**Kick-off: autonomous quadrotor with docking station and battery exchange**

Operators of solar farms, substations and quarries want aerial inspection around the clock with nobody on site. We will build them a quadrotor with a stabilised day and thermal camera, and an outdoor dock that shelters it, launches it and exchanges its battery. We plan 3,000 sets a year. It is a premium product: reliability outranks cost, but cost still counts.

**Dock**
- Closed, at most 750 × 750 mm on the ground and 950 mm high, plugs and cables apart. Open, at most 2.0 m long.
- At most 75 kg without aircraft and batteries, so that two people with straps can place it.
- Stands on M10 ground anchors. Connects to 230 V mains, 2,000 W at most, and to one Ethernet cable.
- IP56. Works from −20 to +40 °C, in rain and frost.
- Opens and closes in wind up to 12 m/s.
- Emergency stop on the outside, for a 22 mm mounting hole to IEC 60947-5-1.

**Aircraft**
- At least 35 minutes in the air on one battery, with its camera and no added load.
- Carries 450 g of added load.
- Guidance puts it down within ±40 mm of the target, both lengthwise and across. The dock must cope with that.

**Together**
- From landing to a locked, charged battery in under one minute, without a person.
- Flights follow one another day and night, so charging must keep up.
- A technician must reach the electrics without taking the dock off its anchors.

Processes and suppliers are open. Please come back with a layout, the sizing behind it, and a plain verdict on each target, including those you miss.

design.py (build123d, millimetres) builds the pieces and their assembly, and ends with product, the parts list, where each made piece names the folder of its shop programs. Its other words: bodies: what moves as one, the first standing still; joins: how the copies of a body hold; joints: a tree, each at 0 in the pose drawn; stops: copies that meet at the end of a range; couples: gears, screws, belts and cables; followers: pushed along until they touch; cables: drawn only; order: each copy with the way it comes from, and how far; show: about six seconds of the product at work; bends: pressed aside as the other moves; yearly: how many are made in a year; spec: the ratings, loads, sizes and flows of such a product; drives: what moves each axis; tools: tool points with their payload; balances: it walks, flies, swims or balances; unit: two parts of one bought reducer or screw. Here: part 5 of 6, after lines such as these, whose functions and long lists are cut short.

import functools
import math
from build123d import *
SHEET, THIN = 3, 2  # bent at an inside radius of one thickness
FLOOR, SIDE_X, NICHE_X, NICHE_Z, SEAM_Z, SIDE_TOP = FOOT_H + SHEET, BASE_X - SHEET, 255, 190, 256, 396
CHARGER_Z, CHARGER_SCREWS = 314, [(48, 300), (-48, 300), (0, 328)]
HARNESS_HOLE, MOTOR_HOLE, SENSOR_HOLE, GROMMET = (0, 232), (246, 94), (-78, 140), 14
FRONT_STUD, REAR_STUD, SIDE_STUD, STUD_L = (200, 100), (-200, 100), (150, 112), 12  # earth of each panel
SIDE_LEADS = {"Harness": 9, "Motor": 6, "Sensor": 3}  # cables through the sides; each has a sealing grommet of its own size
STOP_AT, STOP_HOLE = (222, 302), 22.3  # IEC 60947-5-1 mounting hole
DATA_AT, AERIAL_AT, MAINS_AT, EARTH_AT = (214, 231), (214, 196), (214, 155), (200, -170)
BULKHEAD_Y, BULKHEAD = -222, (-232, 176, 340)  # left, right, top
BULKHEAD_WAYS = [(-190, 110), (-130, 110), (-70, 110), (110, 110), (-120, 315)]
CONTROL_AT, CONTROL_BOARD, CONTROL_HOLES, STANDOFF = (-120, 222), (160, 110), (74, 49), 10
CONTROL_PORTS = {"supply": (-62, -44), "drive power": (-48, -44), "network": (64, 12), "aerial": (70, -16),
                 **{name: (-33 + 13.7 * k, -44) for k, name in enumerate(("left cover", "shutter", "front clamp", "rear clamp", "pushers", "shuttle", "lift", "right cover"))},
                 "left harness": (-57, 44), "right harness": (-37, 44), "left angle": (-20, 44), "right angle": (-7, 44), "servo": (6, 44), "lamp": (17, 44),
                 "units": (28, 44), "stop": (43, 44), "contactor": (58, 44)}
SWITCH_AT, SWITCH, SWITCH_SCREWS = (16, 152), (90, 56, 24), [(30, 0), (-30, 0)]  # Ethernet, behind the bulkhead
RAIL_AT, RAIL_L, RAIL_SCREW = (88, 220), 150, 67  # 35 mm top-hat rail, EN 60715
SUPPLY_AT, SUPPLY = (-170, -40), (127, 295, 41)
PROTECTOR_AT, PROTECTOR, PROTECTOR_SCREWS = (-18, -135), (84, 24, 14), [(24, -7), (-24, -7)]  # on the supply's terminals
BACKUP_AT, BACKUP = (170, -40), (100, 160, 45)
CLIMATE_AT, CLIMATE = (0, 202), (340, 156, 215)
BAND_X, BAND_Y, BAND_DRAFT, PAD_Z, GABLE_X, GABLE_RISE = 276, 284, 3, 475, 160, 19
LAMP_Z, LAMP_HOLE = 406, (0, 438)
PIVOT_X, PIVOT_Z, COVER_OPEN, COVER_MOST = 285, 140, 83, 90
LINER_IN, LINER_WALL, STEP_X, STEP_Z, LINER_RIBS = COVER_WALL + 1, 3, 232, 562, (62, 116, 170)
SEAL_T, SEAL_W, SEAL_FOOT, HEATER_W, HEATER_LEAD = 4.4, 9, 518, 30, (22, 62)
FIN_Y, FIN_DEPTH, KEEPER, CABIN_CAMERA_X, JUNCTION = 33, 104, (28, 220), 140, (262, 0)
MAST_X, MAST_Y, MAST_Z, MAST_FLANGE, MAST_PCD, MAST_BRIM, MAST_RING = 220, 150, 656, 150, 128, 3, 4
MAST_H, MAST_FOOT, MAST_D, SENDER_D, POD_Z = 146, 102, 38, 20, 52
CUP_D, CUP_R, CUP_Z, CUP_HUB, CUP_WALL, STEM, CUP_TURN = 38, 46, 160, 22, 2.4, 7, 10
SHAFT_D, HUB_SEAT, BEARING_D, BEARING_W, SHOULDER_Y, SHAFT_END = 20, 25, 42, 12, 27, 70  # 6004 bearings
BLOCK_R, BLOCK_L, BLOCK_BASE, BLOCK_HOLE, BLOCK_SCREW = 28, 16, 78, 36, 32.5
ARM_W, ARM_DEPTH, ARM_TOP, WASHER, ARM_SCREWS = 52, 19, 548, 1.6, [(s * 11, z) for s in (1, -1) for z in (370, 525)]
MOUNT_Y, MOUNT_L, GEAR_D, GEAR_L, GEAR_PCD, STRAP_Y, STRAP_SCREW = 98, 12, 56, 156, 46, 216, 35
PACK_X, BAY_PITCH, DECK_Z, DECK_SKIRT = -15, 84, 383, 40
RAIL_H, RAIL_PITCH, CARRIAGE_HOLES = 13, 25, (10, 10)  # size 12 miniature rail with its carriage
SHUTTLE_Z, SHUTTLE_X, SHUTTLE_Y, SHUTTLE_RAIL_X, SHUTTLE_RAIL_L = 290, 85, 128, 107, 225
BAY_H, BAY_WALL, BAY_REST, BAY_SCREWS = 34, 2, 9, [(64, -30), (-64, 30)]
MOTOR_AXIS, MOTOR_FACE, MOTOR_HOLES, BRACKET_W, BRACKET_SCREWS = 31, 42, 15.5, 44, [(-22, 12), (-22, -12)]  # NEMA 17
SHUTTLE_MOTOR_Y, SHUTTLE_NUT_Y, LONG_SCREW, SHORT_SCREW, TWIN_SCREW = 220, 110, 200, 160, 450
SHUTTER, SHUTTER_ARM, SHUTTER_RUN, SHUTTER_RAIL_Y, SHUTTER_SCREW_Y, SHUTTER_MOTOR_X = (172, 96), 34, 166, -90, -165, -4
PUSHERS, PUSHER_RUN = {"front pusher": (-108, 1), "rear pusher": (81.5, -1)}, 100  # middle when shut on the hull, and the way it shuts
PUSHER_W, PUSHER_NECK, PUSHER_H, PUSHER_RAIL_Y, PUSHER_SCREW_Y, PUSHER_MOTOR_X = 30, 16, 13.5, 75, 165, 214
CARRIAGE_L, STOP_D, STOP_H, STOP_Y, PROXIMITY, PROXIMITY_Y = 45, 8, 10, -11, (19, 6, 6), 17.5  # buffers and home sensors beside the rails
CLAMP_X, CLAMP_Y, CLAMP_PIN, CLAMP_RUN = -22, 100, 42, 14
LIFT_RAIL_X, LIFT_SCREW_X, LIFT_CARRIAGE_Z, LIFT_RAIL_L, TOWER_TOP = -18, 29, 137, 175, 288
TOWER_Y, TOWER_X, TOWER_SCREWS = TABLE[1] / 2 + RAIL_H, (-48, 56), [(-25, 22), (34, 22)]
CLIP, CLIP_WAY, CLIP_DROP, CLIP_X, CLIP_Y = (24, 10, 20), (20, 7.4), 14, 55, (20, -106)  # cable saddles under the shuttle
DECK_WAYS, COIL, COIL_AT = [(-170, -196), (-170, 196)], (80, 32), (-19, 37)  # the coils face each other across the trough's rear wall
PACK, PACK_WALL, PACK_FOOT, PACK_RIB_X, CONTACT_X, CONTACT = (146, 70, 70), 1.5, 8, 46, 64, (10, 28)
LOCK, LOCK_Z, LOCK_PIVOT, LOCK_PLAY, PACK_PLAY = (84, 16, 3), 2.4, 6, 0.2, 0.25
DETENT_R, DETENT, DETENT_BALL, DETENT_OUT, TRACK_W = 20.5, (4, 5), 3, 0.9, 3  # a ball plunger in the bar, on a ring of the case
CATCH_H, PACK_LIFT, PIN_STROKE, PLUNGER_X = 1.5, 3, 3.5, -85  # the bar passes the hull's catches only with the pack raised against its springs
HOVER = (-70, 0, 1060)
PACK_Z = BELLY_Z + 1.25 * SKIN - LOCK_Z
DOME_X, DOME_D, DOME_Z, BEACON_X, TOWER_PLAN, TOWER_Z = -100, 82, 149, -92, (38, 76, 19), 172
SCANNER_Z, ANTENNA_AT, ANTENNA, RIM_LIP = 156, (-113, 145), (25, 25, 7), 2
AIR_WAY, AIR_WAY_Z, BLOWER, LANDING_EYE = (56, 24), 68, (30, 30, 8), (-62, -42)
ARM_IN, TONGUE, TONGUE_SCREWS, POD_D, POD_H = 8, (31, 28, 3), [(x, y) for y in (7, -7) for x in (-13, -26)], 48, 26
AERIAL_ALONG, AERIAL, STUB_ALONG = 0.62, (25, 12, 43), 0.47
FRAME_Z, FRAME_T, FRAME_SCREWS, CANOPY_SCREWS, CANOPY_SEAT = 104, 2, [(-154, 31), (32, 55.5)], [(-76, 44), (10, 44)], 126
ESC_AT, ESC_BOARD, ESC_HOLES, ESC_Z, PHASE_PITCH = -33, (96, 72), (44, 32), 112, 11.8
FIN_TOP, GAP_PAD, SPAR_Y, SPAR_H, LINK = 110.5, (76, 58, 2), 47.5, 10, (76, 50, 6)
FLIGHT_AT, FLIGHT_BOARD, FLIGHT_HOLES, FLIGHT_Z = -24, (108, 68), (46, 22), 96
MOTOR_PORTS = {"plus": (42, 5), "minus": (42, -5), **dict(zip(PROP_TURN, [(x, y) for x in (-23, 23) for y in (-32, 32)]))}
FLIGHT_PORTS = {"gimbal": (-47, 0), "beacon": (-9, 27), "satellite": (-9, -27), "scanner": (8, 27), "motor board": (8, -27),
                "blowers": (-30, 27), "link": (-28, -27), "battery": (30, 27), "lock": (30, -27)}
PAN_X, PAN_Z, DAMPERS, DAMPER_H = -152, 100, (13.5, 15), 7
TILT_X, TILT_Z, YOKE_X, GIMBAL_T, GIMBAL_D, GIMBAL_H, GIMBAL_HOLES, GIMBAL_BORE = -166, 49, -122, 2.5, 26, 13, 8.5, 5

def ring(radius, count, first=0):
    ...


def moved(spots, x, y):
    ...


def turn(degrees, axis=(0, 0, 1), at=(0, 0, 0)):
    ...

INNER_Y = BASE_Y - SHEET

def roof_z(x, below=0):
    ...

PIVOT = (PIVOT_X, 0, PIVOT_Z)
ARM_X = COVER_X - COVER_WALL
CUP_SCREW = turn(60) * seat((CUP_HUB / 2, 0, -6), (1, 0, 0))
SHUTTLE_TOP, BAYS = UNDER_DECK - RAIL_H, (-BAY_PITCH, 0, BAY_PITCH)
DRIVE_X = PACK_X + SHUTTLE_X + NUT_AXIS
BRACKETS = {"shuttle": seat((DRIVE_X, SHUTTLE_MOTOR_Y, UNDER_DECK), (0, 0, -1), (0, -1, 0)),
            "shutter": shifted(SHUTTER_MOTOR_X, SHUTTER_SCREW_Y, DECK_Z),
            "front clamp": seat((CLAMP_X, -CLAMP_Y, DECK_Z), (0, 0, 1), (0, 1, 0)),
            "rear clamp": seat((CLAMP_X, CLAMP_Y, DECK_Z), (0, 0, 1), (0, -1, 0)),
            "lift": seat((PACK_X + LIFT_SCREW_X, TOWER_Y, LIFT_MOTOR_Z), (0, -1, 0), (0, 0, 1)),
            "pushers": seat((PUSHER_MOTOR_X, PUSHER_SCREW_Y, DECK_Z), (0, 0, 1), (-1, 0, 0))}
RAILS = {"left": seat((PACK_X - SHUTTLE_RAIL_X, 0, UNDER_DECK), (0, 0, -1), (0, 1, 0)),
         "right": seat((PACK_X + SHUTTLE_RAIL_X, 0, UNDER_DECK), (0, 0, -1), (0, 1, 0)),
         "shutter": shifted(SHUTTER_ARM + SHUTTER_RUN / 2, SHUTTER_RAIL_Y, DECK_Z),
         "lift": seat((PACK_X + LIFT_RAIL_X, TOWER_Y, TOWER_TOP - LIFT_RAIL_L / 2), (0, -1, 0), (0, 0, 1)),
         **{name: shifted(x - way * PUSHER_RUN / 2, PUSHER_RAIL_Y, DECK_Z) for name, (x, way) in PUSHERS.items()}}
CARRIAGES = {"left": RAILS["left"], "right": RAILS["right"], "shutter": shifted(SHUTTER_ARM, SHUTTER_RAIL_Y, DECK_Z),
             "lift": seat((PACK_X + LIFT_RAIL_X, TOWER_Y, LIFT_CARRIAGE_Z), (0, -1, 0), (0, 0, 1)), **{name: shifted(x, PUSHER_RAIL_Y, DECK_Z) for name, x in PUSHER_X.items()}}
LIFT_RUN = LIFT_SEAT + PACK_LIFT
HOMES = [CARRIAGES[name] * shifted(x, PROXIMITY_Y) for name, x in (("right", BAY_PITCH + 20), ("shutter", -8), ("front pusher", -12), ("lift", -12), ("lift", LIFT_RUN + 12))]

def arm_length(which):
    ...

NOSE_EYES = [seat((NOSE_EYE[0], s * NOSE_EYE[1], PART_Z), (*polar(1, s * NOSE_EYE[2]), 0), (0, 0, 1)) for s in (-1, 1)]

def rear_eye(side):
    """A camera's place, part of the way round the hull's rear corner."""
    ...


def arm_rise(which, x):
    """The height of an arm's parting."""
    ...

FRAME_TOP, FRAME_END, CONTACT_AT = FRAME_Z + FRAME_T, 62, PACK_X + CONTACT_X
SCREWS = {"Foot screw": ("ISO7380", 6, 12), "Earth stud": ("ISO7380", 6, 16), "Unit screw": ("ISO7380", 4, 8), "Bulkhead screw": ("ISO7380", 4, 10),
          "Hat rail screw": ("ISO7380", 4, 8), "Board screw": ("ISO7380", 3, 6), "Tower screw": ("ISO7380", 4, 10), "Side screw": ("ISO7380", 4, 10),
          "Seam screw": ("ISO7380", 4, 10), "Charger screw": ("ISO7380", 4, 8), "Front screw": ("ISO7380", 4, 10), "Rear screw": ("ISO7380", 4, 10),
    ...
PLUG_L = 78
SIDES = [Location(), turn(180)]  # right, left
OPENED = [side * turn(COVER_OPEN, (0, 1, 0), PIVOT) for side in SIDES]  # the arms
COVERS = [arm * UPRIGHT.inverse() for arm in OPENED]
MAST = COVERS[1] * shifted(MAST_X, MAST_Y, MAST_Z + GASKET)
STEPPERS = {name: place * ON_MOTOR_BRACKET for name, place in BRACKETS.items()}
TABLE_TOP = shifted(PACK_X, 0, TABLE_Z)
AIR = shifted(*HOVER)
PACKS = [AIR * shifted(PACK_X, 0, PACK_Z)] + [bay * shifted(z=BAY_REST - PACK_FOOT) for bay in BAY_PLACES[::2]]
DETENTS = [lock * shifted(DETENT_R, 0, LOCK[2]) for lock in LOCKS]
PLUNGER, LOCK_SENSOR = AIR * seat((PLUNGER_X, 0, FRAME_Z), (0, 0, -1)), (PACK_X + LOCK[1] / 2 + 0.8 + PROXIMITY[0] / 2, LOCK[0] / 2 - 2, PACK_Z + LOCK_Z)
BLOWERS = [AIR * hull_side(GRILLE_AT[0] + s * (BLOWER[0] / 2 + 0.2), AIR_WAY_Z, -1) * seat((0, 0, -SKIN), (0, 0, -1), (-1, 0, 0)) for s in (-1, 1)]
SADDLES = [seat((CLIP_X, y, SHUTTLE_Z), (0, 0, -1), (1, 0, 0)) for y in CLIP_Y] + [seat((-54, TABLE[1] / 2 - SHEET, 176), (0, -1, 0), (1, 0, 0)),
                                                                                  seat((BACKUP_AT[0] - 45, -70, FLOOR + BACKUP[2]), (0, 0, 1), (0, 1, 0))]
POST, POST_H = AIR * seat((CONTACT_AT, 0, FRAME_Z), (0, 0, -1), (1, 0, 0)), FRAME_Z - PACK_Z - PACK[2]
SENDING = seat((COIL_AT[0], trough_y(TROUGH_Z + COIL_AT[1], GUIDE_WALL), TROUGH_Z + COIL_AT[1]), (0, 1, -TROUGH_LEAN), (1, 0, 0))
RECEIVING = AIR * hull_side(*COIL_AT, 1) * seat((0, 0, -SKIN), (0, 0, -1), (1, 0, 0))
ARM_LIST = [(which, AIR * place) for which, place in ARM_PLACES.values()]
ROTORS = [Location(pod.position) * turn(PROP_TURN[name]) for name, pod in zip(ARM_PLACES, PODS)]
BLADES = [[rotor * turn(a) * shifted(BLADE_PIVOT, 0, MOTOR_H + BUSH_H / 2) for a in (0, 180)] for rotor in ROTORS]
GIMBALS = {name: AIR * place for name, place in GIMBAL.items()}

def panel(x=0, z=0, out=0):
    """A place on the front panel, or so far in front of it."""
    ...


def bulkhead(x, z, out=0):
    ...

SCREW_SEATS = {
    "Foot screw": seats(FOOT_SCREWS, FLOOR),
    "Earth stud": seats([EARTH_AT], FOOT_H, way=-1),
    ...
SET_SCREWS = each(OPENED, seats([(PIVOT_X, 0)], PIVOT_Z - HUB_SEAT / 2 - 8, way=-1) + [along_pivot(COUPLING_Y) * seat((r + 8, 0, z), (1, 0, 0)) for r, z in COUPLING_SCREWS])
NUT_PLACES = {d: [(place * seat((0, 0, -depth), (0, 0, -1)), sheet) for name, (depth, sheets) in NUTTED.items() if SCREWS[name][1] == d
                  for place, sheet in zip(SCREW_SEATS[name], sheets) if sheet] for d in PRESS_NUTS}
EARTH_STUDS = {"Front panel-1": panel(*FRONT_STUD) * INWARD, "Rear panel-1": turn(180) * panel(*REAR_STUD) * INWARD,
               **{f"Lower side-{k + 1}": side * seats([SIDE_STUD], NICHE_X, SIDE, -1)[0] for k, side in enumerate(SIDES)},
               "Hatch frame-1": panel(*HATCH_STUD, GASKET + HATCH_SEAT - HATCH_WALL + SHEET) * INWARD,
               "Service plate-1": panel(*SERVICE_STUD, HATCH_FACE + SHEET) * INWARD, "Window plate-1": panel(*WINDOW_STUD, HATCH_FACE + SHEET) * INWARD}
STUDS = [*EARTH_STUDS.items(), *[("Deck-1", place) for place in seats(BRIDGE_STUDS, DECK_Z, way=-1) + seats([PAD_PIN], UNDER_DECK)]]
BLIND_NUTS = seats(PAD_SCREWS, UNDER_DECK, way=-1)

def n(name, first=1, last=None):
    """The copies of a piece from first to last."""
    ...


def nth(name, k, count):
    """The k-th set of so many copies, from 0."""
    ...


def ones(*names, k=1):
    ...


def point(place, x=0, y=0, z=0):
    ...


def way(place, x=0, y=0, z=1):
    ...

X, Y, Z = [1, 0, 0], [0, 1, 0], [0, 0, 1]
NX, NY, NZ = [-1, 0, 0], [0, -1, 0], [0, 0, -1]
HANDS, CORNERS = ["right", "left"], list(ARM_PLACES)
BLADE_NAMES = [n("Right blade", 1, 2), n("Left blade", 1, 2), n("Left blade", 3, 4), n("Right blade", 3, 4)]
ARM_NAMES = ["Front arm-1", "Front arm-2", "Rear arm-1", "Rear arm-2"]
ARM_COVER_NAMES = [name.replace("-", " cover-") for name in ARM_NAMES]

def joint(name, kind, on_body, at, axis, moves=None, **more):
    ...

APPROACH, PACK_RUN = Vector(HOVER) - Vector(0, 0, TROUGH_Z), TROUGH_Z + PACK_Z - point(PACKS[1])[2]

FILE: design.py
JOINTS = [
    # The right cover's gutters lap under the left one: the right shuts first and opens last
    *[joint(f"{hand} cover", "hinge", "base", point(side, *PIVOT), way(side, 0, -1, 0), range=[COVER_OPEN - COVER_MOST, COVER_OPEN], **order)
      for hand, side, order in zip(HANDS, SIDES, ({}, {"after": {"right cover": COVER_OPEN}}))],
    joint("wind", "hinge", "left cover", point(MAST, z=MAST_H), way(MAST), "cup wheel", holds_by="load"),
    joint("stop", "slide", "base", point(panel(*STOP_AT)), Y, "mushroom", range=[0, 4], holds_by=["Stop button-1", "Stop mushroom-1"]),
    joint("shuttle", "slide", "base", point(RAILS["right"]), Y, range=[-BAY_PITCH, BAY_PITCH]),
    joint("shutter", "slide", "base", point(CARRIAGES["shutter"]), X, range=[0, SHUTTER_RUN]),
    joint("lift", "slide", "base", point(CARRIAGES["lift"]), Z, range=[0, LIFT_RUN], after={"shutter": SHUTTER_RUN}),
    *[joint(f"{name} spindle", "hinge", "base", point(STEPPERS[name]), way(STEPPERS[name])) for name in ("shuttle", "shutter", "lift")],
    *[joint(name, "slide", "base", point(CARRIAGES[name]), [shuts, 0, 0], range=[0, PUSHER_RUN]) for name, (_, shuts) in PUSHERS.items()],
    joint("pusher spindle", "hinge", "base", point(STEPPERS["pushers"]), way(STEPPERS["pushers"])),
    joint("key", "hinge", "lift", point(TABLE_TOP), Z, range=[0, 90]),
    *[joint(name, "slide", "base", point(STEPPERS[name]), way(STEPPERS[name]), range=[0, CLAMP_RUN]) for name in ("front clamp", "rear clamp")],
    joint("flight", "slide", "base", list(HOVER), list(APPROACH.normalized()), "aircraft", range=[-APPROACH.length, 0], comes_out=True, holds_by="load"),
    joint("pack", "slide", "aircraft", point(PACKS[0]), NZ, range=[-PACK_LIFT, PACK_RUN], comes_out=True, after={"pack lock": 90}, holds_by=["Pack lock-1", "Hull-1"]),
    joint("pack lock", "hinge", "pack", point(PACKS[0]), Z, range=[0, 90], after={"pack": -PACK_LIFT}, holds_by=["Detent ball-1", "Pack case-1"]),
    joint("detent", "slide", "pack lock", point(DETENTS[0]), Z, range=[-DETENT_OUT, 0]),
    *[joint(name, "slide", "aircraft", point(place), Z, range=[-PIN_STROKE, PIN_STROKE]) for name, place in (("contacts", POST), ("plunger", PLUNGER))],
    joint("pan", "hinge", "aircraft", point(GIMBALS["pan"]), Z, "pan arm", range=[-75, 75]),
    joint("roll", "hinge", "pan arm", point(GIMBALS["roll"]), X, "yoke", range=[-52, 52]),
    joint("tilt", "hinge", "yoke", point(GIMBALS["tilt"]), Y, "camera", range=[-140, 113]),
    *[joint(f"{corner} rotor", "hinge", "aircraft", point(rotor), Z) for corner, rotor in zip(CORNERS, ROTORS)],
    *[joint(f"{corner} blade {j + 1}", "hinge", f"{corner} rotor", point(place), Z, range=fold)
      for corner, pair, fold in zip(CORNERS, BLADES, ([-141, 116], [-116, 141], [-116, 141], [-141, 116])) for j, place in enumerate(pair)],
]


def drive(name, by, rated, peak, speed, brake=False):
    return {"joint": name, "by": by, "rated": rated, "peak": peak, "speed": speed, "brake": brake}


DRIVES = [
    *[drive(f"{hand} cover", ones("Gear motor", "Gear output", k=k + 1), 45, 70, 25, True) for k, hand in enumerate(HANDS)],
    drive("shuttle", ones("Slide motor", "Slide spindle"), 100, 170, 60), drive("shutter", ones("Slide motor", "Slide spindle", k=2), 100, 170, 60),
    drive("front pusher", ones("Pusher motor", "Pusher spindle"), 100, 170, 60),
    drive("lift", ones("Lift motor", "Lift spindle"), 80, 220, 50), drive("key", ones("Key servo", "Servo output"), 1, 3, 270),
    *[drive(name, ones("Clamp motor", "Clamp pin", k=k + 1), 60, 100, 15) for k, name in enumerate(("front clamp", "rear clamp"))],
    *[drive(name, ones("Gimbal stator", "Gimbal rotor", k=k + 1), 0.04, 0.08, 100) for k, name in enumerate(("pan", "roll", "tilt"))],
    *[drive(f"{corner} rotor", ones("Motor stator", "Motor bell", k=k + 1), 0.25, 0.45, 36000) for k, corner in enumerate(CORNERS)],
]


def joined(how, *pairs):
    return [[a, b, how] for a, b in pairs]


def way_in(place, sheet, along=1):
    """An insert goes in along its axis; between a lower side's flanges, it gets there from their open side."""
    at = place.position
    between = sheet.startswith("Lower side") and abs(at.Y) > INNER_Y - 2 * SHEET
    return (tuple(round(v, 4) for v in way(place, z=along * (STUD_L + 2))),) + ((math.copysign(40, at.X * (NICHE_Z - at.Z)), 0, 0),) * between


# What is pressed into a sheet before it is built in: the copy, its sheet, and its way in
INSERTS = ([(f"Press nut M{d}-{k + 1}", sheet, way_in(place, sheet)) for d, nuts in NUT_PLACES.items() for k, (place, sheet) in enumerate(nuts)]
           + [(f"Blind nut-{k + 1}", "Deck-1", way_in(place, "Deck-1")) for k, place in enumerate(BLIND_NUTS)]
           + [(f"Panel stud-{k + 1}", sheet, way_in(place, sheet, -1)) for k, (sheet, place) in enumerate(STUDS)])
JOINS = [
    *joined("press", *[(name, sheet) for name, sheet, _ in INSERTS]),
    *joined("glue", ("Vent gasket-1", "Rear panel-1"), ("Socket plate-1", "Front panel-1"), ("Kerb-1", "Deck-1"), ("Receiving coil-1", "Hull-1"), ("Lock key-1", "Servo output-1"),
            *zip(n("Corner seal", 1, 4), ["Rear panel-1", "Front panel-1", "Front panel-1", "Rear panel-1"]),
            *[(cup, "Cup hub-1") for cup in n("Wind cup", 1, 3)], ("Tray rim-1", "Deck-1"), *[(pipe, "Deck-1") for pipe in n("Drain pipe", 1, 2)],
            ("Kerb seal-1", "Kerb-1"), ("Air hood-1", "Pad guide-1"), *[(seal, "Floor pan-1") for seal in n("Pan seal", 1, 4)], *zip(n("Detent", 1, 3), n("Pack lock", 1, 3)),
            *zip(n("Cable saddle", 1, 4), ["Shuttle-1", "Shuttle-1", "Lift column-1", "Backup converter-1"]), *zip(n("Arm seal", 1, 4), ARM_NAMES),
            *[(name, "Hull-1") for name in n("Blower", 1, 2) + ones("Lock sensor", "Landing camera")], ("Link module-1", "Frame-1"), ("Gap pad-1", "Motor board-1"),
            *[(name, f"{hand.title()} {part}-1") for k, hand in enumerate(HANDS) for part, names in (("liner", nth("Brow brush", k, 2)), ("shell", n("Seam heater", k + 1))) for name in names],
            *zip(n("Cable bush", 1, 5), ["Pan arm-1", "Pan arm-1", "Yoke-1", "Yoke-1", "Camera shell-1"])),
    *joined("glue", *[(damper, plate) for damper in n("Damper", 1, 4) for plate in ("Frame-1", "Damper plate-1")]),
    *joined("snap", *zip(n("Wide grommet", 1, 5) + ones("Front deck grommet", "Rear deck grommet"), ["Bulkhead-1"] * 5 + ["Deck-1"] * 2), *[(name, "Shuttle-1") for name in n("Lead grommet", 1, 3)], ("Gimbal grommet-1", "Damper plate-1")),
    *joined("glue", ("Window-1", "Window plate-1"), ("Status lamp-1", "Pad surround-1"), ("Charging coil-1", "Pad guide-1"), ("Duct-1", "Climate unit-1"),
            ("Seam seal-1", "Right shell-1"), *[(name, "Right liner-1") for name in n("Gutter", 1, 2) + ones("Roof gutter", "Keeper")],
            ("Cabin camera-1", "Keeper-1"),
            ("Weather camera-1", "Mast-1"), ("Wind sender-1", "Mast-1"), ("Bay lining-1", "Hull-1"), ("Pack contact-1", "Frame-1"),
            *[(name, "Canopy-1") for name in ones("Beacon", "Satellite antenna", "Laser scanner", "Scanner window")], ("Lens bezel-1", "Camera module-1"),
            *[pair for k in (1, 2) for pair in ((f"Junction box-{k}", f"{HANDS[k - 1].title()} liner-1"), (f"Sensor magnet-{k}", f"Pivot shaft-{k}"),
                                                (f"Stub antenna-{k}", f"Front arm cover-{k}"), (f"Gimbal cap-{k}", "Yoke-1"), (f"Camera shell-{k}", "Camera module-1"))],
            *[(name, "Hull-1") for k in (1, 2) for name in ones("Grille", "Clamp eye", "Side camera", "Nose camera", k=k)],
            *[pair for k in (1, 2, 3) for pair in ((f"Charging contact-{k}", f"Bay-{k}"), (f"Cell stack-{k}", f"Pack case-{k}"))]),
    *joined("weld", *zip(ARM_NAMES, ARM_COVER_NAMES), *zip(n("Pack lid", 1, 3), n("Pack case", 1, 3))),
    *joined("press", *[(f"Inner ring-{k + 1}", f"Pivot shaft-{k // 2 + 1}") for k in range(4)], *zip(n("Outer ring", 1, 4), n("Bearing block", 1, 4)),
            *[(f"{key}-{k}", f"Pivot shaft-{k}") for key in ("Hub key", "Coupling key") for k in (1, 2)]),
    *joined("snap", *[(name, "Hat rail-1") for name in ones("Breaker", "Surge unit", "Contactor")], *[(name, "Floor pan-1") for name in n("Grommet", 1, 2)],
            *[(f"{name} grommet-{k}", f"Lower side-{k}") for name in SIDE_LEADS for k in (1, 2)]),
    *joined("rests", ("Pack case-2", "Bay-1"), ("Pack case-3", "Bay-3")),
]


def put(names, source=None, travel=60):
    return {"put": [names] if isinstance(names, str) else names, **({"from": source, "travel": travel} if source else {})}


def screw_in(name, first, last=None):
    """Steps for these screws, those that point the same way together."""
    places, steps = SET_SCREWS if name == "Set screw" else SCREW_SEATS[name], {}
    for k in range(first, (last or first) + 1):
        steps.setdefault(tuple(round(v, 6) for v in way(places[k - 1])), []).append(f"{name}-{k}")
    return [put(names, list(source), SCREWS[name][2] + 2 if name in SCREWS else 20) for source, names in steps.items()]


def screw_set(name, k, count):
    return screw_in(name, k * count + 1, (k + 1) * count)


def aside(name, steps, source=None, travel=60):
    """A group that is built on the bench, and then put in."""
    return [{"group": name, "steps": steps}, put("@" + name, source, travel)]


def with_inserts(steps):
    """Each sheet gets its nuts and studs on the bench."""
    out = []
    for step in steps:
        sets = {}
        for name, sheet, path in INSERTS:
            if sheet in step.get("put", ()):
                sets.setdefault(path, []).append(name)
        pressed = [{"put": names, "path": [list(move) for move in path]} for path, names in sets.items()]
        if "group" in step:
            out.append(step | {"steps": with_inserts(step["steps"])})
        elif pressed and "from" in step:
            out += aside(f"{step['put'][0]} with nuts", [put(step["put"]), *pressed], step["from"], step["travel"])
        else:
            out += [step, *pressed]
    return out


def side_steps(k):
    """A side of the base, with its pivot and its drive."""
    side, arm, one = SIDES[k], OPENED[k], lambda *names: ones(*names, k=k + 1)
    out, inward, ahead, back, hand = way(side, 1, 0, 0), way(side, -1, 0, 0), way(side, 0, 1, 0), way(side, 0, -1, 0), HANDS[k]
    shaft = [put(one("Pivot shaft")), put(one("Sensor magnet"), back), put(one("Hub key"), way(arm, -1, 0, 0)), put(one("Arm hub"), back, 80), *screw_in("Set screw", 3 * k + 1),
             put(ones("Inner ring", "Outer ring", k=2 * k + 1), ahead), put(ones("Inner ring", "Outer ring", k=2 * k + 2), back),
             put(n("Bearing block", 2 * k + 1), ahead), put(n("Bearing block", 2 * k + 2), back), put(one("Angle sensor"), back), *screw_set("Sensor screw", k, 2),
             put(one("Coupling key"), way(arm, -1, 0, 0)), put(one("Coupling"), ahead), *screw_in("Set screw", 3 * k + 2),
             *aside(f"{hand} motor", [put(one("Gear motor", "Gear output")), put(one("Motor mount"), back), *screw_set("Gearbox screw", k, 4)], ahead), *screw_in("Set screw", 3 * k + 3)]
    return aside(f"{hand} side", [
        put(one("Lower side")), put(f"Stud nut-{k + 3}", inward), put(one(*[f"{name} grommet" for name in SIDE_LEADS]), out),
        put(one("Pivot plate"), out), *aside(f"{hand} pivot", shaft, out), *screw_set("Block screw", k, 6),
        put(one("Saddle clamp"), out, 80), *screw_set("Strap screw", k, 2), put(one("Seam plate"), out), put(one("Upper side"), inward), *screw_set("Seam screw", k, 4),
        put(one("Splice gasket"), inward), put(one("Splice strip"), inward), *screw_set("Splice screw", k, 8),
        put(one("Charger"), inward), *screw_set("Charger screw", k, 3)], out, 120) + [*screw_set("Side screw", k, 3)]


def cover_steps(k):
    cover, one = COVERS[k], lambda *names: ones(*names, k=k + 1)
    down, up, out = way(cover, z=-1), way(cover), way(OPENED[k], 1, 0, 0)
    steps = [put(f"{HANDS[k].title()} shell-1"), put(one("Seam heater"), down, 200), put(f"{HANDS[k].title()} liner-1", down, 300), *screw_set("Liner screw", k, 4),
             put(nth("Brow brush", k, 2), down),
             put(one("Cover arm"), way(OPENED[k], -1, 0, 0)), put(nth("Shell sleeve", k, 4) + nth("Shell sleeve", k + 4, 2), out),
             put(nth("Shell washer", k, 4), out), *screw_set("Shell screw", k, 4), put(one("Junction box"), down)]
    if k:
        wheel = [put("Cup hub-1"), *[put(f"Wind cup-{j + 1}", way(MAST * turn(CUP_TURN + 120 * j), 1, 0, 0)) for j in range(3)]]
        steps += [put("Mast gasket-1", up), put("Mast-1", up), put("Mast ring-1", up, 160), *screw_in("Mast screw", 1, 6), put("Weather camera-1", way(cover, -1, 0, 0)),
                  put(ones("Wind sender", "Wind spindle"), up), *aside("cup wheel", wheel, up), put("Cup screw-1", way(MAST * turn(CUP_TURN) * CUP_SCREW), 12)]
    else:
        steps += [put("Roof gutter-1", down), put("Keeper-1", down), put("Cabin camera-1", down, 120), put(n("Gutter", 1, 2), way(cover, -1, 0, 0)), put("Seam seal-1", way(cover, -1, 0, 0))]
    return aside(f"{HANDS[k]} cover", steps, way(OPENED[k]), 120) + [put(nth("Shell washer", k + 4, 2), out), *screw_set("Hub screw", k, 2)]


def pack_steps(k):
    one = lambda *names: ones(*names, k=k)
    return [put(one("Pack case")), put(one("Cell stack"), Z, 80), put(one("Pack lid"), Z),
            *aside(f"lock {k}", [put(one("Pack lock")), put(one("Detent", "Detent ball"), NZ)], NZ), *screw_in("Lock screw", k)]


def stepper_steps(name, parts):
    """A motor on its bracket."""
    k = list(BRACKETS).index(name)
    return [put(parts), put(n("Motor bracket", k + 1), way(STEPPERS[name]), TWIN_SCREW + 10), *screw_set("Stepper screw", k, 4)]


def arm_steps(k):
    """The arm is welded shut first; its motor goes on afterwards, and comes off the same way."""
    steps = [put(ARM_NAMES[k]), put(nth("Arm sleeve", k, 4), Z), put(n("Arm sleeve", 17 + 3 * k, 19 + 3 * k), NZ), put(ARM_COVER_NAMES[k], NZ), put(n("Arm seal", k + 1)) | {"in_place": "wound"},
             put(ones("Motor stator", "Motor bell", k=k + 1), Z), *screw_set("Motor screw", k, 3)]
    return aside(f"{CORNERS[k]} arm", steps + ([put(n("Stub antenna", k + 1), NZ)] if k < 2 else []), Z) + [*screw_set("Arm screw", k, 4)]


LIFT_STEPS = [
    put("Lift tower-1"), put(ones("Lift rail", "Lift carriage"), NY), *screw_in("Rail screw", 10, 12), put(n("Home sensor", 4, 5) + ["Rail stop-7"], NY), *screw_in("Home screw", 4, 5),
    *aside("lift motor", stepper_steps("lift", ones("Lift motor", "Lift spindle")), NY), *screw_set("Bracket screw", 4, 2),
    *aside("column", [put("Lift column-1"), put("Lift nut-1", Z), *screw_in("Nut screw", 5, 6), put(ones("Key servo", "Servo output"), NZ), *screw_in("Servo screw", 1, 4), put("Lock key-1", Z),
                      put("Cable saddle-3", NY)], Z, 170),
    *screw_in("Carriage screw", 9, 12)]
SHUTTLE_STEPS = [
    put("Shuttle-1"), put(n("Lead grommet", 1, 3) + n("Cable saddle", 1, 2), NZ), put("Nut bracket-1", X), *screw_in("Nut bracket screw", 1, 2), put("Slide nut-1", Y), *screw_in("Nut screw", 1, 2),
    put(n("Bay", 1, 3), Z, 90), *screw_in("Bay screw", 1, 6), *[put(ones("Charging contact", "Charging pin", k=k + 1), Z, 90) for k in range(3)],
    *aside("second pack", pack_steps(2), Z, 90), *aside("third pack", pack_steps(3), Z, 90),
    *aside("shuttle motor", stepper_steps("shuttle", ones("Slide motor", "Slide spindle")), Y, 130)]
DECK_STEPS = [
    put("Deck-1"), *[put([f"Long rail-{k}", f"Carriage-{k}"], source) for k, source in ((1, NZ), (2, NZ), (3, Z))], *screw_in("Rail screw", 1, 9),
    put(ones("Kerb", "Tray rim"), Z), put("Kerb seal-1", Z), put(ones("Front deck grommet", "Rear deck grommet"), Z), *[put(ones("Pusher rail", "Pusher carriage", k=k), Z) for k in (1, 2)],
    *[screw_set("Rail screw", 4 + k, 3)[0] | {"aside": {f"Pusher carriage-{k + 1}": [shuts * 3 * RAIL_PITCH, 0, 0]}} for k, (_, shuts) in enumerate(PUSHERS.values())],
    put(n("Rail stop", 1, 2) + ["Home sensor-1"], NZ), put(n("Rail stop", 3, 6) + n("Home sensor", 2, 3), Z), *screw_in("Home screw", 1, 3),
    *aside("front clamp", stepper_steps("front clamp", ones("Clamp motor", "Clamp pin")), Z),
    *aside("rear clamp", stepper_steps("rear clamp", ones("Clamp motor", "Clamp pin", k=2)), Z), *screw_in("Bracket screw", 5, 8),
    put("Shutter-1", Z), *screw_in("Shutter screw", 1, 4), put("Nut bracket-2", Z), *screw_in("Nut bracket screw", 3, 4), put("Slide nut-2", NX), *screw_in("Nut screw", 3, 4),
    *aside("shutter motor", stepper_steps("shutter", ones("Slide motor", "Slide spindle", k=2)), NX, 230), *screw_in("Bracket screw", 3, 4),
    *aside("shuttle", SHUTTLE_STEPS, NZ, 100), *screw_in("Carriage screw", 1, 8), *screw_in("Bracket screw", 1, 2),
    put("Pusher-1", Z), put("Pusher-2", Z), *screw_in("Pusher screw", 1, 8), put(n("Nut bracket", 3, 4), Z), *screw_in("Nut bracket screw", 5, 8), put(n("Pusher nut", 1, 2), NX), *screw_in("Nut screw", 7, 10),
    *aside("pusher motor", stepper_steps("pushers", ones("Pusher motor", "Pusher spindle")), X, TWIN_SCREW + 10), *screw_set("Bracket screw", 5, 2),
    put("Tower bridge-1", NZ, 120), put(n("Stud nut", 8, 11), NZ, 20), *aside("lift", LIFT_STEPS, NY, 200), *screw_in("Bridge screw", 1, 2)]
PAD_STEPS = [
    put("Pad surround-1"), *aside("rear guide", [put("Pad guide-1"), put("Air hood-1", NZ, 120)], Z, 120), put("Pad guide-2", Z, 100), *screw_in("Guide screw", 1, 8),
    put("Status lamp-1", Z), put("Charging coil-1", way(SENDING), 20)]
BULKHEAD_STEPS = [
    put("Bulkhead-1"), put(n("Wide grommet", 1, 5), NY), put("Network switch-1", Y), *screw_in("Switch screw", 1, 2),
    put(n("Standoff", 1, 4), NY), put("Control board-1", NY), *screw_in("Board screw", 1, 4), put("Hat rail-1", NY), *screw_in("Hat rail screw", 1, 2),
    put(ones("Breaker", "Surge unit", "Contactor"), NY)]
FRONT_STEPS = [
    put("Front panel-1"), put(["Stud nut-1"] + n("Corner seal", 2, 3), Y), put("Socket plate-1", NY), put(ones("Mains socket", "Data socket", "Aerial socket"), NY), put(ones("Stop button", "Stop mushroom"), NY),
    put(n("Socket nut", 1, 2) + ones("Aerial nut", "Stop nut"), Y)]
CAMERA_STEPS = [
    put("Camera module-1"), put("Lens bezel-1", NX),
    *aside("left camera half", [put("Camera shell-1"), put("Cable bush-5", Y), put(ones("Gimbal stator", "Gimbal rotor", k=3), NY), *screw_in("Camera screw", 1, 2)], NY),
    *aside("right camera half", [put("Camera shell-2"), put(ones("Idler housing", "Idler hub"), Y), *screw_in("Camera screw", 3, 4)], Y)]
GIMBAL_STEPS = [
    put(ones("Gimbal stator", "Gimbal rotor")), put("Pan arm-1", NZ), *screw_in("Gimbal screw", 9, 10), put("Cable bush-1", NZ, 10), put("Cable bush-2", X),
    put(ones("Gimbal stator", "Gimbal rotor", k=2), NX), *screw_in("Gimbal screw", 3, 4), put("Yoke-1", NX), *screw_in("Gimbal screw", 11, 12), put("Cable bush-3", NX, 80), put("Cable bush-4", NY),
    *aside("camera", CAMERA_STEPS, NX, 80), *screw_in("Gimbal screw", 5, 8), put("Gimbal cap-1", NY), put("Gimbal cap-2", Y)]
FRAME_STEPS = [
    put("Frame-1"), put("Link module-1", NZ), put("Flight board-1", NZ), put("Gap pad-1", Z), put("Motor board-1", Z), *screw_in("Avionics screw", 1, 8),
    put(ones("Pack contact", "Contact pin"), NZ), put(ones("Pack plunger", "Plunger pin"), NZ), put(n("Damper", 1, 4), Z), put("Damper plate-1", Z), put("Gimbal grommet-1", Z)]
AIRCRAFT_STEPS = [
    put("Hull-1"), put("Receiving coil-1", way(RECEIVING), 8), put("Bay lining-1", NX), put(ones("Grille", "Clamp eye"), NY), put(ones("Grille", "Clamp eye", k=2), Y),
    *[put(f"Side camera-{k}", way(AIR * rear_eye(side))) for k, side in ((1, -1), (2, 1))],
    put(ones("Lock sensor", "Landing camera"), Z, 12), *aside("first pack", pack_steps(1), Z, 130), put(n("Blower", 1, 2), Z),
    *aside("frame", FRAME_STEPS, Z), *screw_in("Frame screw", 1, 4), *aside("gimbal", GIMBAL_STEPS, NZ, 110), *screw_in("Gimbal screw", 1, 2),
    *[step for k in range(4) for step in arm_steps(k)], put(n("Nose camera", 1, 2), Z),
    *aside("canopy", [put("Canopy-1"), put("Beacon-1", Z), put(ones("Satellite antenna", "Laser scanner"), NZ), put("Scanner window-1", Z)], Z), *screw_in("Canopy screw", 1, 4),
    put([name for pair in BLADE_NAMES for name in pair], Z), put(n("Prop hub", 1, 4), Z), *screw_in("Blade screw", 1, 8)]
# The exchanger is built and aligned on the bench. It is plugged in while front and rear are still open, and the pad, which comes after them, lifts off again by four screws.
ORDER = [
    put(n("Foot", 1, 4)), put("Floor pan-1", Z), *screw_in("Foot screw", 1, 8), *screw_in("Earth stud", 1), put("Earth nut-1", Z), put(n("Grommet", 1, 2), Z),
    put(ones("Power supply", "Backup converter", "Climate unit"), Z), *screw_in("Unit screw", 1, 12), put(["Protector-1", "Cable saddle-4"], Z), *screw_in("Terminal screw", 1, 2),
    *aside("bulkhead", BULKHEAD_STEPS, Z), *screw_in("Bulkhead screw", 1, 3), *aside("deck", DECK_STEPS, Z, 340), *screw_in("Tower screw", 1, 2),
    put(["Duct-1"] + n("Drain pipe", 1, 2), Z, 360), *side_steps(0), *side_steps(1), *screw_in("Deck screw", 1, 12),
    *aside("rear", [put("Rear panel-1"), put(["Stud nut-2", "Vent gasket-1", "Corner seal-1", "Corner seal-4"], NY)], Y), *screw_in("Rear screw", 1, 8),
    *aside("front", FRONT_STEPS, NY), *screw_in("Front screw", 1, 8),
    put(n("Pan seal", 1, 4)) | {"in_place": "poured"}, *aside("pad", PAD_STEPS, Z, 100), *screw_in("Pad screw", 1, 4),
    put("Frame gasket-1", NY), *aside("hatch frame", [put("Hatch frame-1"), put("Stud nut-5", Y)], NY), put("Hatch gasket-1", NY),
    *aside("service plate", [put("Service plate-1"), put("Stud nut-6", Y)], NY), *aside("window plate", [put("Window plate-1"), put("Stud nut-7", Y), put("Window-1", NY)], NY), *screw_in("Hatch screw", 1, 24),
    *cover_steps(0), *cover_steps(1), put(ones("Mains plug", "Data plug"), NY), *aside("aircraft", AIRCRAFT_STEPS, Z)]


def via(body, *spots, place=Location()):
    return [(body, (place * Location(spot)).position) for spot in spots]


def cable(d, route, finish="black rubber"):
    """Through the points of a route, each passed in line with its neighbours."""
    spots = [at for _, at in route]
    ways = [(b - at).normalized() if a is at else (at - a).normalized() if b is at else ((b - at).normalized() + (at - a).normalized()).normalized()
            for a, at, b in zip(spots[:1] + spots, spots, spots[1:] + spots[-1:])]
    return {"d": d, "finish": finish, "through": [[body, list(at), list(to)] for (body, at), to in zip(route, ways)]}


def base(*spots):
    return via("base", *spots)


def aboard(*spots):
    return via("aircraft", *spots, place=AIR)


def control_port(name):
    """Out of a plug on the control board."""
    x, y = CONTROL_PORTS[name]
    return via("base", (x, y, 1.6), (x, y, 16), (x, y + math.copysign(20, y), 34), place=bulkhead(*CONTROL_AT, STANDOFF))


def behind(name, hole, slot):
    """From a plug on the control board, through one of six slots in a hole of the bulkhead."""
    x, z = moved(ring(10, 6), *BULKHEAD_WAYS[hole])[slot]
    return control_port(name) + base((x, BULKHEAD_Y - 24, z + math.copysign(14, CONTROL_AT[1] - z) * (hole < 4)), (x, BULKHEAD_Y - 4, z), (x, BULKHEAD_Y + 12, z))


def device_top(k, pole=0, end=1):
    """Into a terminal of breaker (1), surge unit (0) or contactor (-1), from above or below."""
    x, y, z = RAIL_AT[0] + 36 * k + 9 * pole, BULKHEAD_Y - 30, RAIL_AT[1]
    return base((x, y, z + end * 66), (x, y, z + end * 42))


def supply_tap(k):
    """Out of the protector's five channels, or of the power supply's mains (5) and earth (6) terminals."""
    x, y, z = SUPPLY_AT[0] - 50 + 16 * k, SUPPLY_AT[1] + PROTECTOR_AT[1], FLOOR + SUPPLY[2]
    return base((x, y, z + PROTECTOR[2]), (x, y, z + 26)) if k < 5 else base((x + 8, y - 6, z), (x + 8, y - 6, z + 22))


def switch_port(k):
    """Out of the top of the network switch."""
    x, y, z = SWITCH_AT[0] - 36 + 14 * k, BULKHEAD_Y + SHEET + 12, SWITCH_AT[1] + SWITCH[1] / 2
    return base((x, y, z), (x, y, z + 16))

def stud_lug(sheet):
    return via("base", (0, 0, STUD_L + 14), (0, 0, STUD_L - 2), place=EARTH_STUDS[sheet])


def home_lead(k, end, *spots):
    """From one end of a home sensor to the driver of its axis."""
    return via("base", *[(end * (PROXIMITY[0] / 2 + out), 0, PROXIMITY[2] / 2) for out in (0, 6)], place=HOMES[k]) + base(*spots)


def bay_lead(k):
    """From the saddle on the backup converter, in a hanging loop to the shuttle's front, and through its saddles to a bay."""
    side, x, z, y = 6.5 * (k - 1), PACK_X + CONTACT_X, SHUTTLE_Z - CLIP_DROP, BAYS[k]
    run = [(CLIP_X + side, at, z) for at in (CLIP_Y[1], -50, CLIP_Y[0], 44) if at < y - 20]
    return (via("base", (side, -24, CLIP_DROP), (side, 0, CLIP_DROP), (side, 20, CLIP_DROP + 2), place=SADDLES[3]) + base((74 + side, -76 + side, 146))
            + via("shuttle", (CLIP_X + side + 3, CLIP_Y[1] - 24, z - 44), (CLIP_X + side, CLIP_Y[1] - 22, z - 9), (CLIP_X + side, CLIP_Y[1] - 7, z), *run, (x + (side + 6) / 3, y - 12, z + 1), (x, y, SHUTTLE_Z - 4), (x, y, SHUTTLE_Z + SHEET + BAY_WALL)))


def cover_lead(k):
    """From the side panel's grommet, in a loop to the arm, and up inside it to the junction box."""
    return (via("base", (SIDE_X - 22, *HARNESS_HOLE), (SIDE_X + 6, *HARNESS_HOLE), place=SIDES[k])
            + via(f"{HANDS[k]} cover", (ARM_X - 16, 0, 330), (ARM_X - 9, 0, 420), (ARM_X - 9, 0, ARM_TOP - 40), place=OPENED[k]) + in_cover(k, (292, 0, 540), junction(15, 0)))


def junction(x, y):
    return JUNCTION[0] + x, JUNCTION[1] + y, STEP_Z - LINER_WALL - 9


def in_cover(k, *spots):
    return via(f"{HANDS[k]} cover", *spots, place=COVERS[k])


def angle_lead(k):
    y, z = SENSOR_HOLE
    return via("base", (NICHE_X - 20, y, z), (NICHE_X - 6, y, z), (NICHE_X + 12, y, z), (PIVOT_X - 3, y + 8, z), (PIVOT_X, -SHOULDER_Y - BLOCK_L - 12, z), place=SIDES[k])


def motor_lead(k):
    y, z = MOTOR_HOLE
    return via("base", (NICHE_X - 22, y, z), (NICHE_X - 6, y, z), (NICHE_X + 8, y, z), (PIVOT_X - 4, y, z + 5), (PIVOT_X, y, PIVOT_Z - GEAR_D / 2 + 2), place=SIDES[k])


def stepper_plug(name, length):
    return via("base", (0, 0, -length - 16), (0, 0, -length), place=STEPPERS[name])


def rotor_lead(k):
    which, place = ARM_LIST[k]
    length, (x, y) = arm_length(which), MOTOR_PORTS[CORNERS[k]]
    inside = [(f * length, 0, arm_rise(which, f * length)) for f in (0.15, 0.5, 0.8)]
    pod = arm_rise(which, length)
    return (aboard((ESC_AT + x, y, ESC_Z + 1.6), (ESC_AT + 1.4 * x, 0.92 * y, ESC_Z + 10))
            + via("aircraft", (-46, 0, -2), (-32, 0, -3), (-13, 0, -4), (-4, 0, -4), *inside, (length - 20, 0, pod), (length - 10, 0, pod + 8), (length - 10, 0, pod + POD_H / 2), place=place))


def flight_port(name):
    """Out of a plug under the flight board."""
    x, y = FLIGHT_PORTS[name]
    return aboard((FLIGHT_AT + x, -y, FLIGHT_Z - 1.6), (FLIGHT_AT + x, -y, FLIGHT_Z - 7))


def over_frame(name):
    """From a plug under the flight board, round its edge and up through the frame."""
    x, y = FLIGHT_PORTS[name]
    s = -math.copysign(1, y)
    return flight_port(name) + aboard((FLIGHT_AT + x, s * 33, FLIGHT_Z - 13), (FLIGHT_AT + x, s * 40, FLIGHT_Z - 6), (FLIGHT_AT + x, s * 40, ESC_Z + 2))


def link_port(x, s):
    """Out of an edge of the link module."""
    return aboard(*[(x, s * (LINK[1] / 2 + out), FRAME_Z - LINK[2] / 2) for out in (0, 7)])


def link_up(x, s):
    return link_port(x, s) + aboard((x, s * 38, FRAME_Z), (x, s * 40, ESC_Z + 2))


def aerial_lead(k):
    x, place = STUB_ALONG * arm_length("front"), ARM_LIST[k][1]
    s, z = 2 * k - 1, arm_rise("front", x)
    return (link_up(-47, s) + aboard((-62, s * 36, 123), (-92, s * 22, 116))
            + via("aircraft", (-42, 0, -6), (-26, 0, -6.6), (-4, 0, -7.5), (x - 40, 4, z - 5), (x - 8, 4, z - 3), (x, 0, z - 6), place=place))


OVER_NOSE = aboard((-88, 14, 102), (-94, 13, 113), (-120, 0, 120))
TO_PAN = flight_port("gimbal") + aboard((-75, 6, 84), (-84, 13, 90)) + OVER_NOSE
TO_ROLL = (aboard((-142, 0, 124), (PAN_X, 0, 119), (PAN_X, 0, 108))
           + via("pan arm", (PAN_X, 0, 98), (PAN_X + 8, 3, 92), (-122, 15.5, 88), (-105, 16, 76), (-98.5, 5, 64), (-98.5, 0, 54), (-104, 0, TILT_Z), place=AIR))
TO_TILT = via("yoke", (-116, 0, TILT_Z - 1), (-120, 0, TILT_Z - 1), (-122.8, 0, TILT_Z + 1.2), (-123.2, -1, TILT_Z + 5), (-123.2, -14, TILT_Z + 9), (-123.6, -31, TILT_Z + 11),
              (-128, -39, TILT_Z + 15), (-135, -45.5, TILT_Z + 14.5), (-141, -46, TILT_Z + 7), (-149, -45.6, TILT_Z), (-155, -45.6, TILT_Z), (-162, -45.9, TILT_Z),
              (-165.4, -45, TILT_Z), (TILT_X - 0.8, -42, TILT_Z), place=AIR)
UP_DECK = [[(x + dx, y, DECK_Z + z) for z in (-30, -5, 3, 14)] for x, y in DECK_WAYS for dx in (-9, 0, 9)]  # straight through the grommets
RED, EARTH = "#b3261e rubber", "#7fae2a rubber"

# Mains, 100-240 V 2000 W, 16 A at most: inlet, breaker with residual current trip, surge unit, power supply. Earth goes to the floor pan's stud, and from
#   there to the supply, the surge unit, the data socket's arrester, and a stud in front, rear, each side and each piece of the hatch.
# 48 V 42 A from the supply, through the protector's five channels of 15 A: control board 4 A and its drives, backup converter (300 W from the packs),
#   climate unit 10 A, two chargers held to 10 A each; the chargers pause while a drive runs.
# 48 V drives, 8 A at most, from the control board through the contactor and back: either the cover motors, 1.3 A peak each, or the exchanger's four steppers,
#   2 A, and two clamps, 1 A. Each has its driver on it, which also reads its home sensor, and a fuse and CAN on the control board. Without power the covers'
#   brakes fall in, and the lift's screw locks itself. The stop button's first contact is in the contactor's coil, its second is read.
# 12 V 4 A from the control board: angle sensors, lamp, through the cover harnesses cameras and wind sender (48 V there for the seam heaters), and the key
#   servo, whose switch is on only while the drives have power. Sockets that could harm what is plugged into them differ in family or in their pins.
# 15-25.8 V 22 A and the battery bus from the chargers to the bays' contacts. The backup converter drives the charging coil, whose partner in the hull
#   charges the pack aboard through the motor board's terminals. Fans belong to supply and climate unit.
# Aircraft, 21.4 V, 36 A for long and 58 A peak: pack, contact post of 75 A, leads of 6 mm2, motor board with four three-phase bridges, each held to 14 A by its
#   shunt, rotor motors; from there the flight board, which makes 12 V 3 A for the gimbal's three motors (driver and encoder in each), camera and link module,
#   and 5 V 3 A for scanner, beacon, receiver, blowers and lock sensor, and reads the battery bus. Each of the six cameras has a coaxial lead to the link
#   module, which feeds the five small ones through it and sends the video by the two stub antennas.
CABLES = [
    *[cable(d, via("base", (0, 0, PLUG_L), (0, -6, PLUG_L + 24), place=panel(*at, THIN)) + base(*loop)) for d, at, loop in (
        (11, MAINS_AT, [(196, -408, 100), (150, -384, 46), (96, -330, 22), (84, -250, 8), (110, -120, 6)]),
        (6.5, DATA_AT, [(204, -426, 160), (172, -416, 76), (112, -362, 26), (64, -280, 6), (84, -120, 4)]))],
    cable(8, base((MAINS_AT[0], -268, MAINS_AT[1]), (MAINS_AT[0] - 4, -248, MAINS_AT[1] - 4), (170, -240, 132), (134, -250, 132)) + device_top(1, 0, -1)),
    cable(4, base((MAINS_AT[0], -268, MAINS_AT[1] - 6), (MAINS_AT[0], -240, MAINS_AT[1] - 16), (EARTH_AT[0], -196, 80), (EARTH_AT[0], EARTH_AT[1] - 3, FLOOR + 6)), EARTH),
    cable(4, base((EARTH_AT[0] - 3, EARTH_AT[1], FLOOR + 6), (150, -172, 66), (-60, -172, 70), (-86, -178, 114), (-102, -181, 126)) + supply_tap(6)[::-1], EARTH),
    *[cable(3, base((EARTH_AT[0] + 4.5, EARTH_AT[1], FLOOR + 5), (EARTH_AT[0] + 9, EARTH_AT[1], FLOOR + 22), *spots) + stud_lug(sheet), EARTH)
      for sheet, spots in zip(EARTH_STUDS, ([(210, -200, 90)], [(222, -144, 72), (223, -118, 70), (234, -80, 66), (236, 100, 62), (222, 210, 70)], [(221, -144, 80), (223, -116, 78), (230, 60, 76), (216, 126, 106)],
                                            [(160, -184, 84), (-70, -186, 84), (-96, -196, 102), (-226, -200, 102), (-240, -180, 106)],
                                            [(196, -226, 86), (160, -256, 104)], [(196, -228, 82), (150, -262, 84), (-90, -262, 88)], [(196, -227, 84), (140, -258, 96)]))],
    cable(6, base((EARTH_AT[0], EARTH_AT[1] - 4, FLOOR + 8), (198, -196, 84), (186, -236, 100), (130, -264, 132)) + device_top(0, 1, -1), EARTH),
    cable(3, base((DATA_AT[0] - 8, -268, DATA_AT[1]), (196, -246, 214), (192, -226, 130), (EARTH_AT[0], -190, 88), (EARTH_AT[0], EARTH_AT[1] - 4.5, FLOOR + 5)), EARTH),
    cable(6, device_top(1)[::-1] + base((RAIL_AT[0] + 18, -252, 302)) + device_top(0)),
    cable(8, device_top(0, 0, -1)[::-1] + base((102, -246, 122), (110, -224, 110), (104, -198, 114), (40, -186, 140), (-110, -176, 146)) + supply_tap(5)[::-1]),
    cable(6, behind("supply", 0, 3) + base((-206, -196, 124), (-216, -182, 132)) + supply_tap(0)[::-1], RED),
    cable(4, control_port("drive power") + base((-150, -266, 126), (-40, -256, 114), (30, -252, 130)) + device_top(-1, 0, -1), RED),
    cable(4, device_top(-1, 1)[::-1] + base((30, -256, 300), (-10, -262, 250), (-40, -270, 140), (-150, -272, 136)) + control_port("drive power")[::-1], RED),
    cable(3, control_port("contactor") + base((-30, -262, 300), (28, -252, 304)) + device_top(-1, -1)),
    cable(4, control_port("stop") + base((-50, -240, 322), (100, -234, 326), (190, -230, 318), (STOP_AT[0], -228, STOP_AT[1] + 4), (STOP_AT[0], -244, STOP_AT[1]))),
    cable(5, control_port("network")[:2] + base((-60, -268, 262), (-100, -256, 306), (-112, -228, 321), (-110, -208, 318), (-92, -200, 270), (-34, -204, 222)) + switch_port(0)[::-1]),
    cable(5, switch_port(4) + base((60, -204, 214), (160, -204, 228), (196, -214, 231), (212, -244, 231), (DATA_AT[0], -268, DATA_AT[1]))),
    cable(3, supply_tap(0) + base((-206, -184, 150), (-100, -200, 196), (0, -204, 214)) + switch_port(5)[::-1], RED),
    *[cable(4, switch_port(k) + base((x, -198, 228), (-90, -196, 276)) + behind(f"{hand} harness", 4, 4)[::-1]) for k, hand, x in ((3, "right", 4), (1, "left", -22))],
    cable(3, control_port("aerial")[:2] + base((-30, -262, 190), (20, -240, 142), (160, -232, 146), (204, -244, 190), (AERIAL_AT[0], -272, AERIAL_AT[1]))),
    # climate unit, chargers, backup, bays and coil
    cable(7, supply_tap(2) + base((-186, -140, 140), (-160, 60, 150), (-150, 100, 150), (-150, CLIMATE_AT[1] - CLIMATE[1] / 2, 150)), RED),
    cable(7, supply_tap(3) + base((-190, -150, 200), (-200, -90, 290), (-204, -70, 308), (-217, -60, CHARGER_Z)), RED),
    cable(7, supply_tap(4) + base((-130, -150, 146), (120, -150, 150), (196, -100, 270), (204, -72, 306), (217, -60, CHARGER_Z)), RED),
    cable(6, supply_tap(1) + base((-180, -162, 146), (-110, -158, 138), (100, -156, 120), (150, -140, 84), (BACKUP_AT[0], BACKUP_AT[1] - BACKUP[1] / 2, 78)), RED),
    cable(6, base((217, 20, CHARGER_Z), (196, 18, 300), (180, 10, 200), (BACKUP_AT[0], 10, FLOOR + BACKUP[2])), RED),
    cable(4, behind("units", 4, 3) + base((-190, -150, 310), (-206, -40, 316), (-217, -30, CHARGER_Z))),
    cable(4, base((-217, 60, CHARGER_Z), (-200, 70, 300), (-160, 100, 230), (-140, CLIMATE_AT[1] - CLIMATE[1] / 2, 220))),
    cable(4, base((140, CLIMATE_AT[1] - CLIMATE[1] / 2, 220), (160, 100, 230), (200, 70, 300), (217, 60, CHARGER_Z))),
    *[cable(6, base(*start) + bay_lead(k), RED)
      for k, start in enumerate(([(-217, -10, CHARGER_Z), (-184, -30, 280), (-130, -110, 200), (40, -134, 118), (140, -124, 116), (172, -96, 114)],
                                 [(217, -10, CHARGER_Z), (192, -14, 290), (186, -56, 150)], [(217, 35, CHARGER_Z), (192, 30, 290), (184, -44, 150)]))],
    cable(5, base((BACKUP_AT[0], -100, FLOOR + BACKUP[2]), (150, -120, 130), (-120, -150, 170), (-190, -100, 200), (-194, 100, 260), (-184, 190, 320), *UP_DECK[3], (-174, 194, 430), (-156, 160, 446), (-110, 100, 444))
          + via("base", (-COIL[0] / 2 - 20, 0, 6), (-COIL[0] / 2, 0, 3), place=SENDING)),
    # exchanger and lamp
    cable(4, behind("lift", 2, 2) + base((-40, -140, 96), (10, -60, 84), (PACK_X + LIFT_SCREW_X, TOWER_Y - MOTOR_AXIS - MOTOR_FACE / 2, 80))),
    cable(4, behind("shuttle", 2, 4) + base((-70, -150, 104), (90, -110, 130), (190, 60, 140), (200, 140, 260), (170, 256, 330), (110, 278, 346)) + stepper_plug("shuttle", 48)[1:]),
    cable(4, behind("shutter", 1, 0) + base((-150, -196, 200), *UP_DECK[2], (-130, -180, 414)) + stepper_plug("shutter", 48)),
    cable(4, behind("front clamp", 1, 2) + base((-160, -196, 200), *UP_DECK[1], (-140, -170, 424), (-80, -138, 448), (-40, -140, 446), (CLAMP_X, -CLAMP_Y - 24, DECK_Z + MOTOR_AXIS + MOTOR_FACE / 2))),
    cable(4, behind("rear clamp", 1, 4) + base((-170, -150, 190), (-186, 100, 260), (-176, 190, 320), *UP_DECK[4], (-160, 196, 430), (-100, 170, 450), (-40, 136, 450),
                                               (CLAMP_X, CLAMP_Y + 24, DECK_Z + MOTOR_AXIS + MOTOR_FACE / 2))),
    cable(4, behind("pushers", 2, 5) + base((-90, -160, 170), (-176, 100, 250), (-164, 190, 320), *UP_DECK[5], (-130, 200, 410), (90, 190, 402), (190, 191, 402), (226, 200, 408),
                                            (PUSHER_MOTOR_X + 36, PUSHER_SCREW_Y + MOTOR_FACE / 2, DECK_Z + MOTOR_AXIS))),
    cable(2, home_lead(0, 1, (112, 170, 374), (113, 226, 366), (DRIVE_X + MOTOR_FACE / 2, 256, 352))),
    cable(2, home_lead(1, -1, (-10, -74, 388), (-50, -84, 392), (-56, -120, 396), (-44, SHUTTER_SCREW_Y + MOTOR_FACE / 2, 404))),
    cable(2, home_lead(2, 1, (-170, 102, 386), (-70, 112, 388), (-50, 138, 392), (0, 146, 391), (196, 138, 391.5), (230, 132, 400), (250, PUSHER_SCREW_Y - MOTOR_FACE / 2, 410))),
    *[cable(2, home_lead(k, -1, *spots, (-30, 18, 84), (PACK_X + LIFT_SCREW_X - MOTOR_FACE / 2, 4, 66))) for k, spots in ((3, [(-48, 28, 96)]), (4, [(-57, 31, 240), (-57, 31, 110)]))],
    cable(3, behind("servo", 4, 5) + base((-116, -180, 250), (-116, -70, 170))
          + via("lift", (-84, -12, 136), (-62, 3, 146), (-58, 5, 176), (-58, 5, 210), (-60, 2, 250), (PACK_X - 36, 0, 262))),
    cable(3, behind("lamp", 4, 1) + base((-150, -196, 340), *[(DECK_WAYS[0][0], DECK_WAYS[0][1] - 9, DECK_Z + z) for z in (-20, -5, 3, 16)],
                                         (-100, -236, 430), (-10, -254, LAMP_HOLE[1]), (LAMP_HOLE[0], -272, LAMP_HOLE[1]), (LAMP_HOLE[0], -BAND_Y, LAMP_HOLE[1]))),
    # covers
    cable(SIDE_LEADS["Motor"], behind("right cover", 2, 0) + base((0, -170, 100), (190, -140, 116), (236, 0, 110), (224, 200, 96)) + motor_lead(0)),
    cable(SIDE_LEADS["Motor"], control_port("left cover") + base((-170, -262, 126), (-212, -250, 98)) + motor_lead(1)),
    cable(SIDE_LEADS["Sensor"], behind("right angle", 4, 0) + base((-90, -196, 270), (120, -180, 226), (214, -96, 150)) + angle_lead(0)),
    cable(SIDE_LEADS["Sensor"], behind("left angle", 4, 2) + base((-180, -170, 270), (-216, 50, 160)) + angle_lead(1)),
    cable(SIDE_LEADS["Harness"], behind("right harness", 4, 4) + base((-100, -192, 256), (120, -170, 224), (220, -22, 226)) + cover_lead(0)),
    cable(SIDE_LEADS["Harness"], behind("left harness", 4, 4) + base((-170, -170, 266), (-222, -30, 226)) + cover_lead(1)),
    cable(4, in_cover(0, junction(-15, 0), (226, 0, 552), (196, 0, 580), (CABIN_CAMERA_X + 26, 0, 600))),
    *[cable(3, in_cover(1, junction(15, y), (292, y, 552), (ARM_X - 14, y, STEP_Z + 2), (288, 30 + y, 596), (256, 124 + y, 622), (MAST_X + 6, MAST_Y + y, MAST_Z - 9))
            + via("left cover", (0, y, 14), *end, place=MAST))
      for y, end in ((5, [(0, 3, MAST_H - 30)]), (-5, [(3, -2, POD_Z - 12), (-6, 0, POD_Z), (-MAST_D / 2, 0, POD_Z)]))],
    *[cable(3, in_cover(k, junction(0, 22), (244, 54, 548), (218, 62, 580), (206, 62, 620), (170, 62, 637), (120, 62, 645), (40, 62, 652), (HEATER_LEAD[0] + 1, 62, 658), (*HEATER_LEAD, roof_z(HEATER_LEAD[0], LINER_IN)))) for k in (0, 1)],
    # aircraft
    *[cable(5, aboard((CONTACT_AT, s * 2.8, FRAME_Z), (CONTACT_AT - 1, s * 3, ESC_Z + 3), (32, s * 5, 127), (ESC_AT + x + 5, y, 124), (ESC_AT + x, y, ESC_Z + 1.6)), colour)
      for s, (x, y), colour in ((1, MOTOR_PORTS["plus"], RED), (-1, MOTOR_PORTS["minus"], "black rubber"))],
    cable(2.5, aboard((COIL_AT[0], 47.5, COIL_AT[1] + COIL[1] / 2), (COIL_AT[0], 45, 64), (-6, 40, 90), (-6, 40, ESC_Z + 4), (2, 26, 123), (ESC_AT + 40, 9, 121), (ESC_AT + MOTOR_PORTS["plus"][0], MOTOR_PORTS["plus"][1], ESC_Z + 1.6)), RED),
    *[cable(3.5, rotor_lead(k)) for k in range(4)],
    cable(2.5, over_frame("motor board") + aboard((-16, 28, 124), (-28, 8, 126), (ESC_AT, 0, ESC_Z + 1.6))),
    *[cable(1.2, link_up(-57, s) + aboard((-72, s * 34, 122), (-130, s * 18, 127)) + via("aircraft", (0, 0, -16), (0, 0, -8), place=AIR * eye)) for s, eye in zip((-1, 1), NOSE_EYES)],
    *[cable(1.2, link_port(10, s) + aboard((16, s * 39, 98), (32, s * 41, 86), (44, s * 41, 74)) + via("aircraft", (0, 0, -4), place=AIR * rear_eye(s))) for s in (-1, 1)],
    cable(1.2, link_port(-61, -1) + aboard((-62, -40, 95), (*LANDING_EYE, 70), (*LANDING_EYE, PACK_Z + LOCK_Z + 9))),
    cable(2, flight_port("link") + aboard((-52, 34, 84), (-52, 41, 91), (-52, 38, 99)) + link_port(-52, 1)[::-1]),
    cable(1.5, flight_port("battery") + aboard((14, -24, 84), (34, -14, 86), (CONTACT_AT - 7, -10, 90))),
    cable(1.5, flight_port("lock") + aboard((12, 34, 84), (25, 41, 70), (26, 40, 22), (20, 40, 10), (LOCK_SENSOR[0] + PROXIMITY[0] / 2, LOCK_SENSOR[1], LOCK_SENSOR[2] + 3))),
    *[cable(1.2, flight_port("blowers") + aboard((-50, -33, 84)) + via("aircraft", (12, 11, BLOWER[2] + 4), (12, 11, BLOWER[2]), place=blower)) for blower in BLOWERS],
    *[cable(1.2, aerial_lead(k)) for k in (0, 1)],
    cable(1.2, over_frame("beacon") + aboard((-50, -24, 128), (-86, -4, 134), (BEACON_X, 0, DOME_Z - 4))),
    cable(1.2, over_frame("satellite") + aboard((-50, 24, 128), (-100, 10, 130), (ANTENNA_AT[0] + 4, 6, ANTENNA_AT[1] - ANTENNA[2]))),
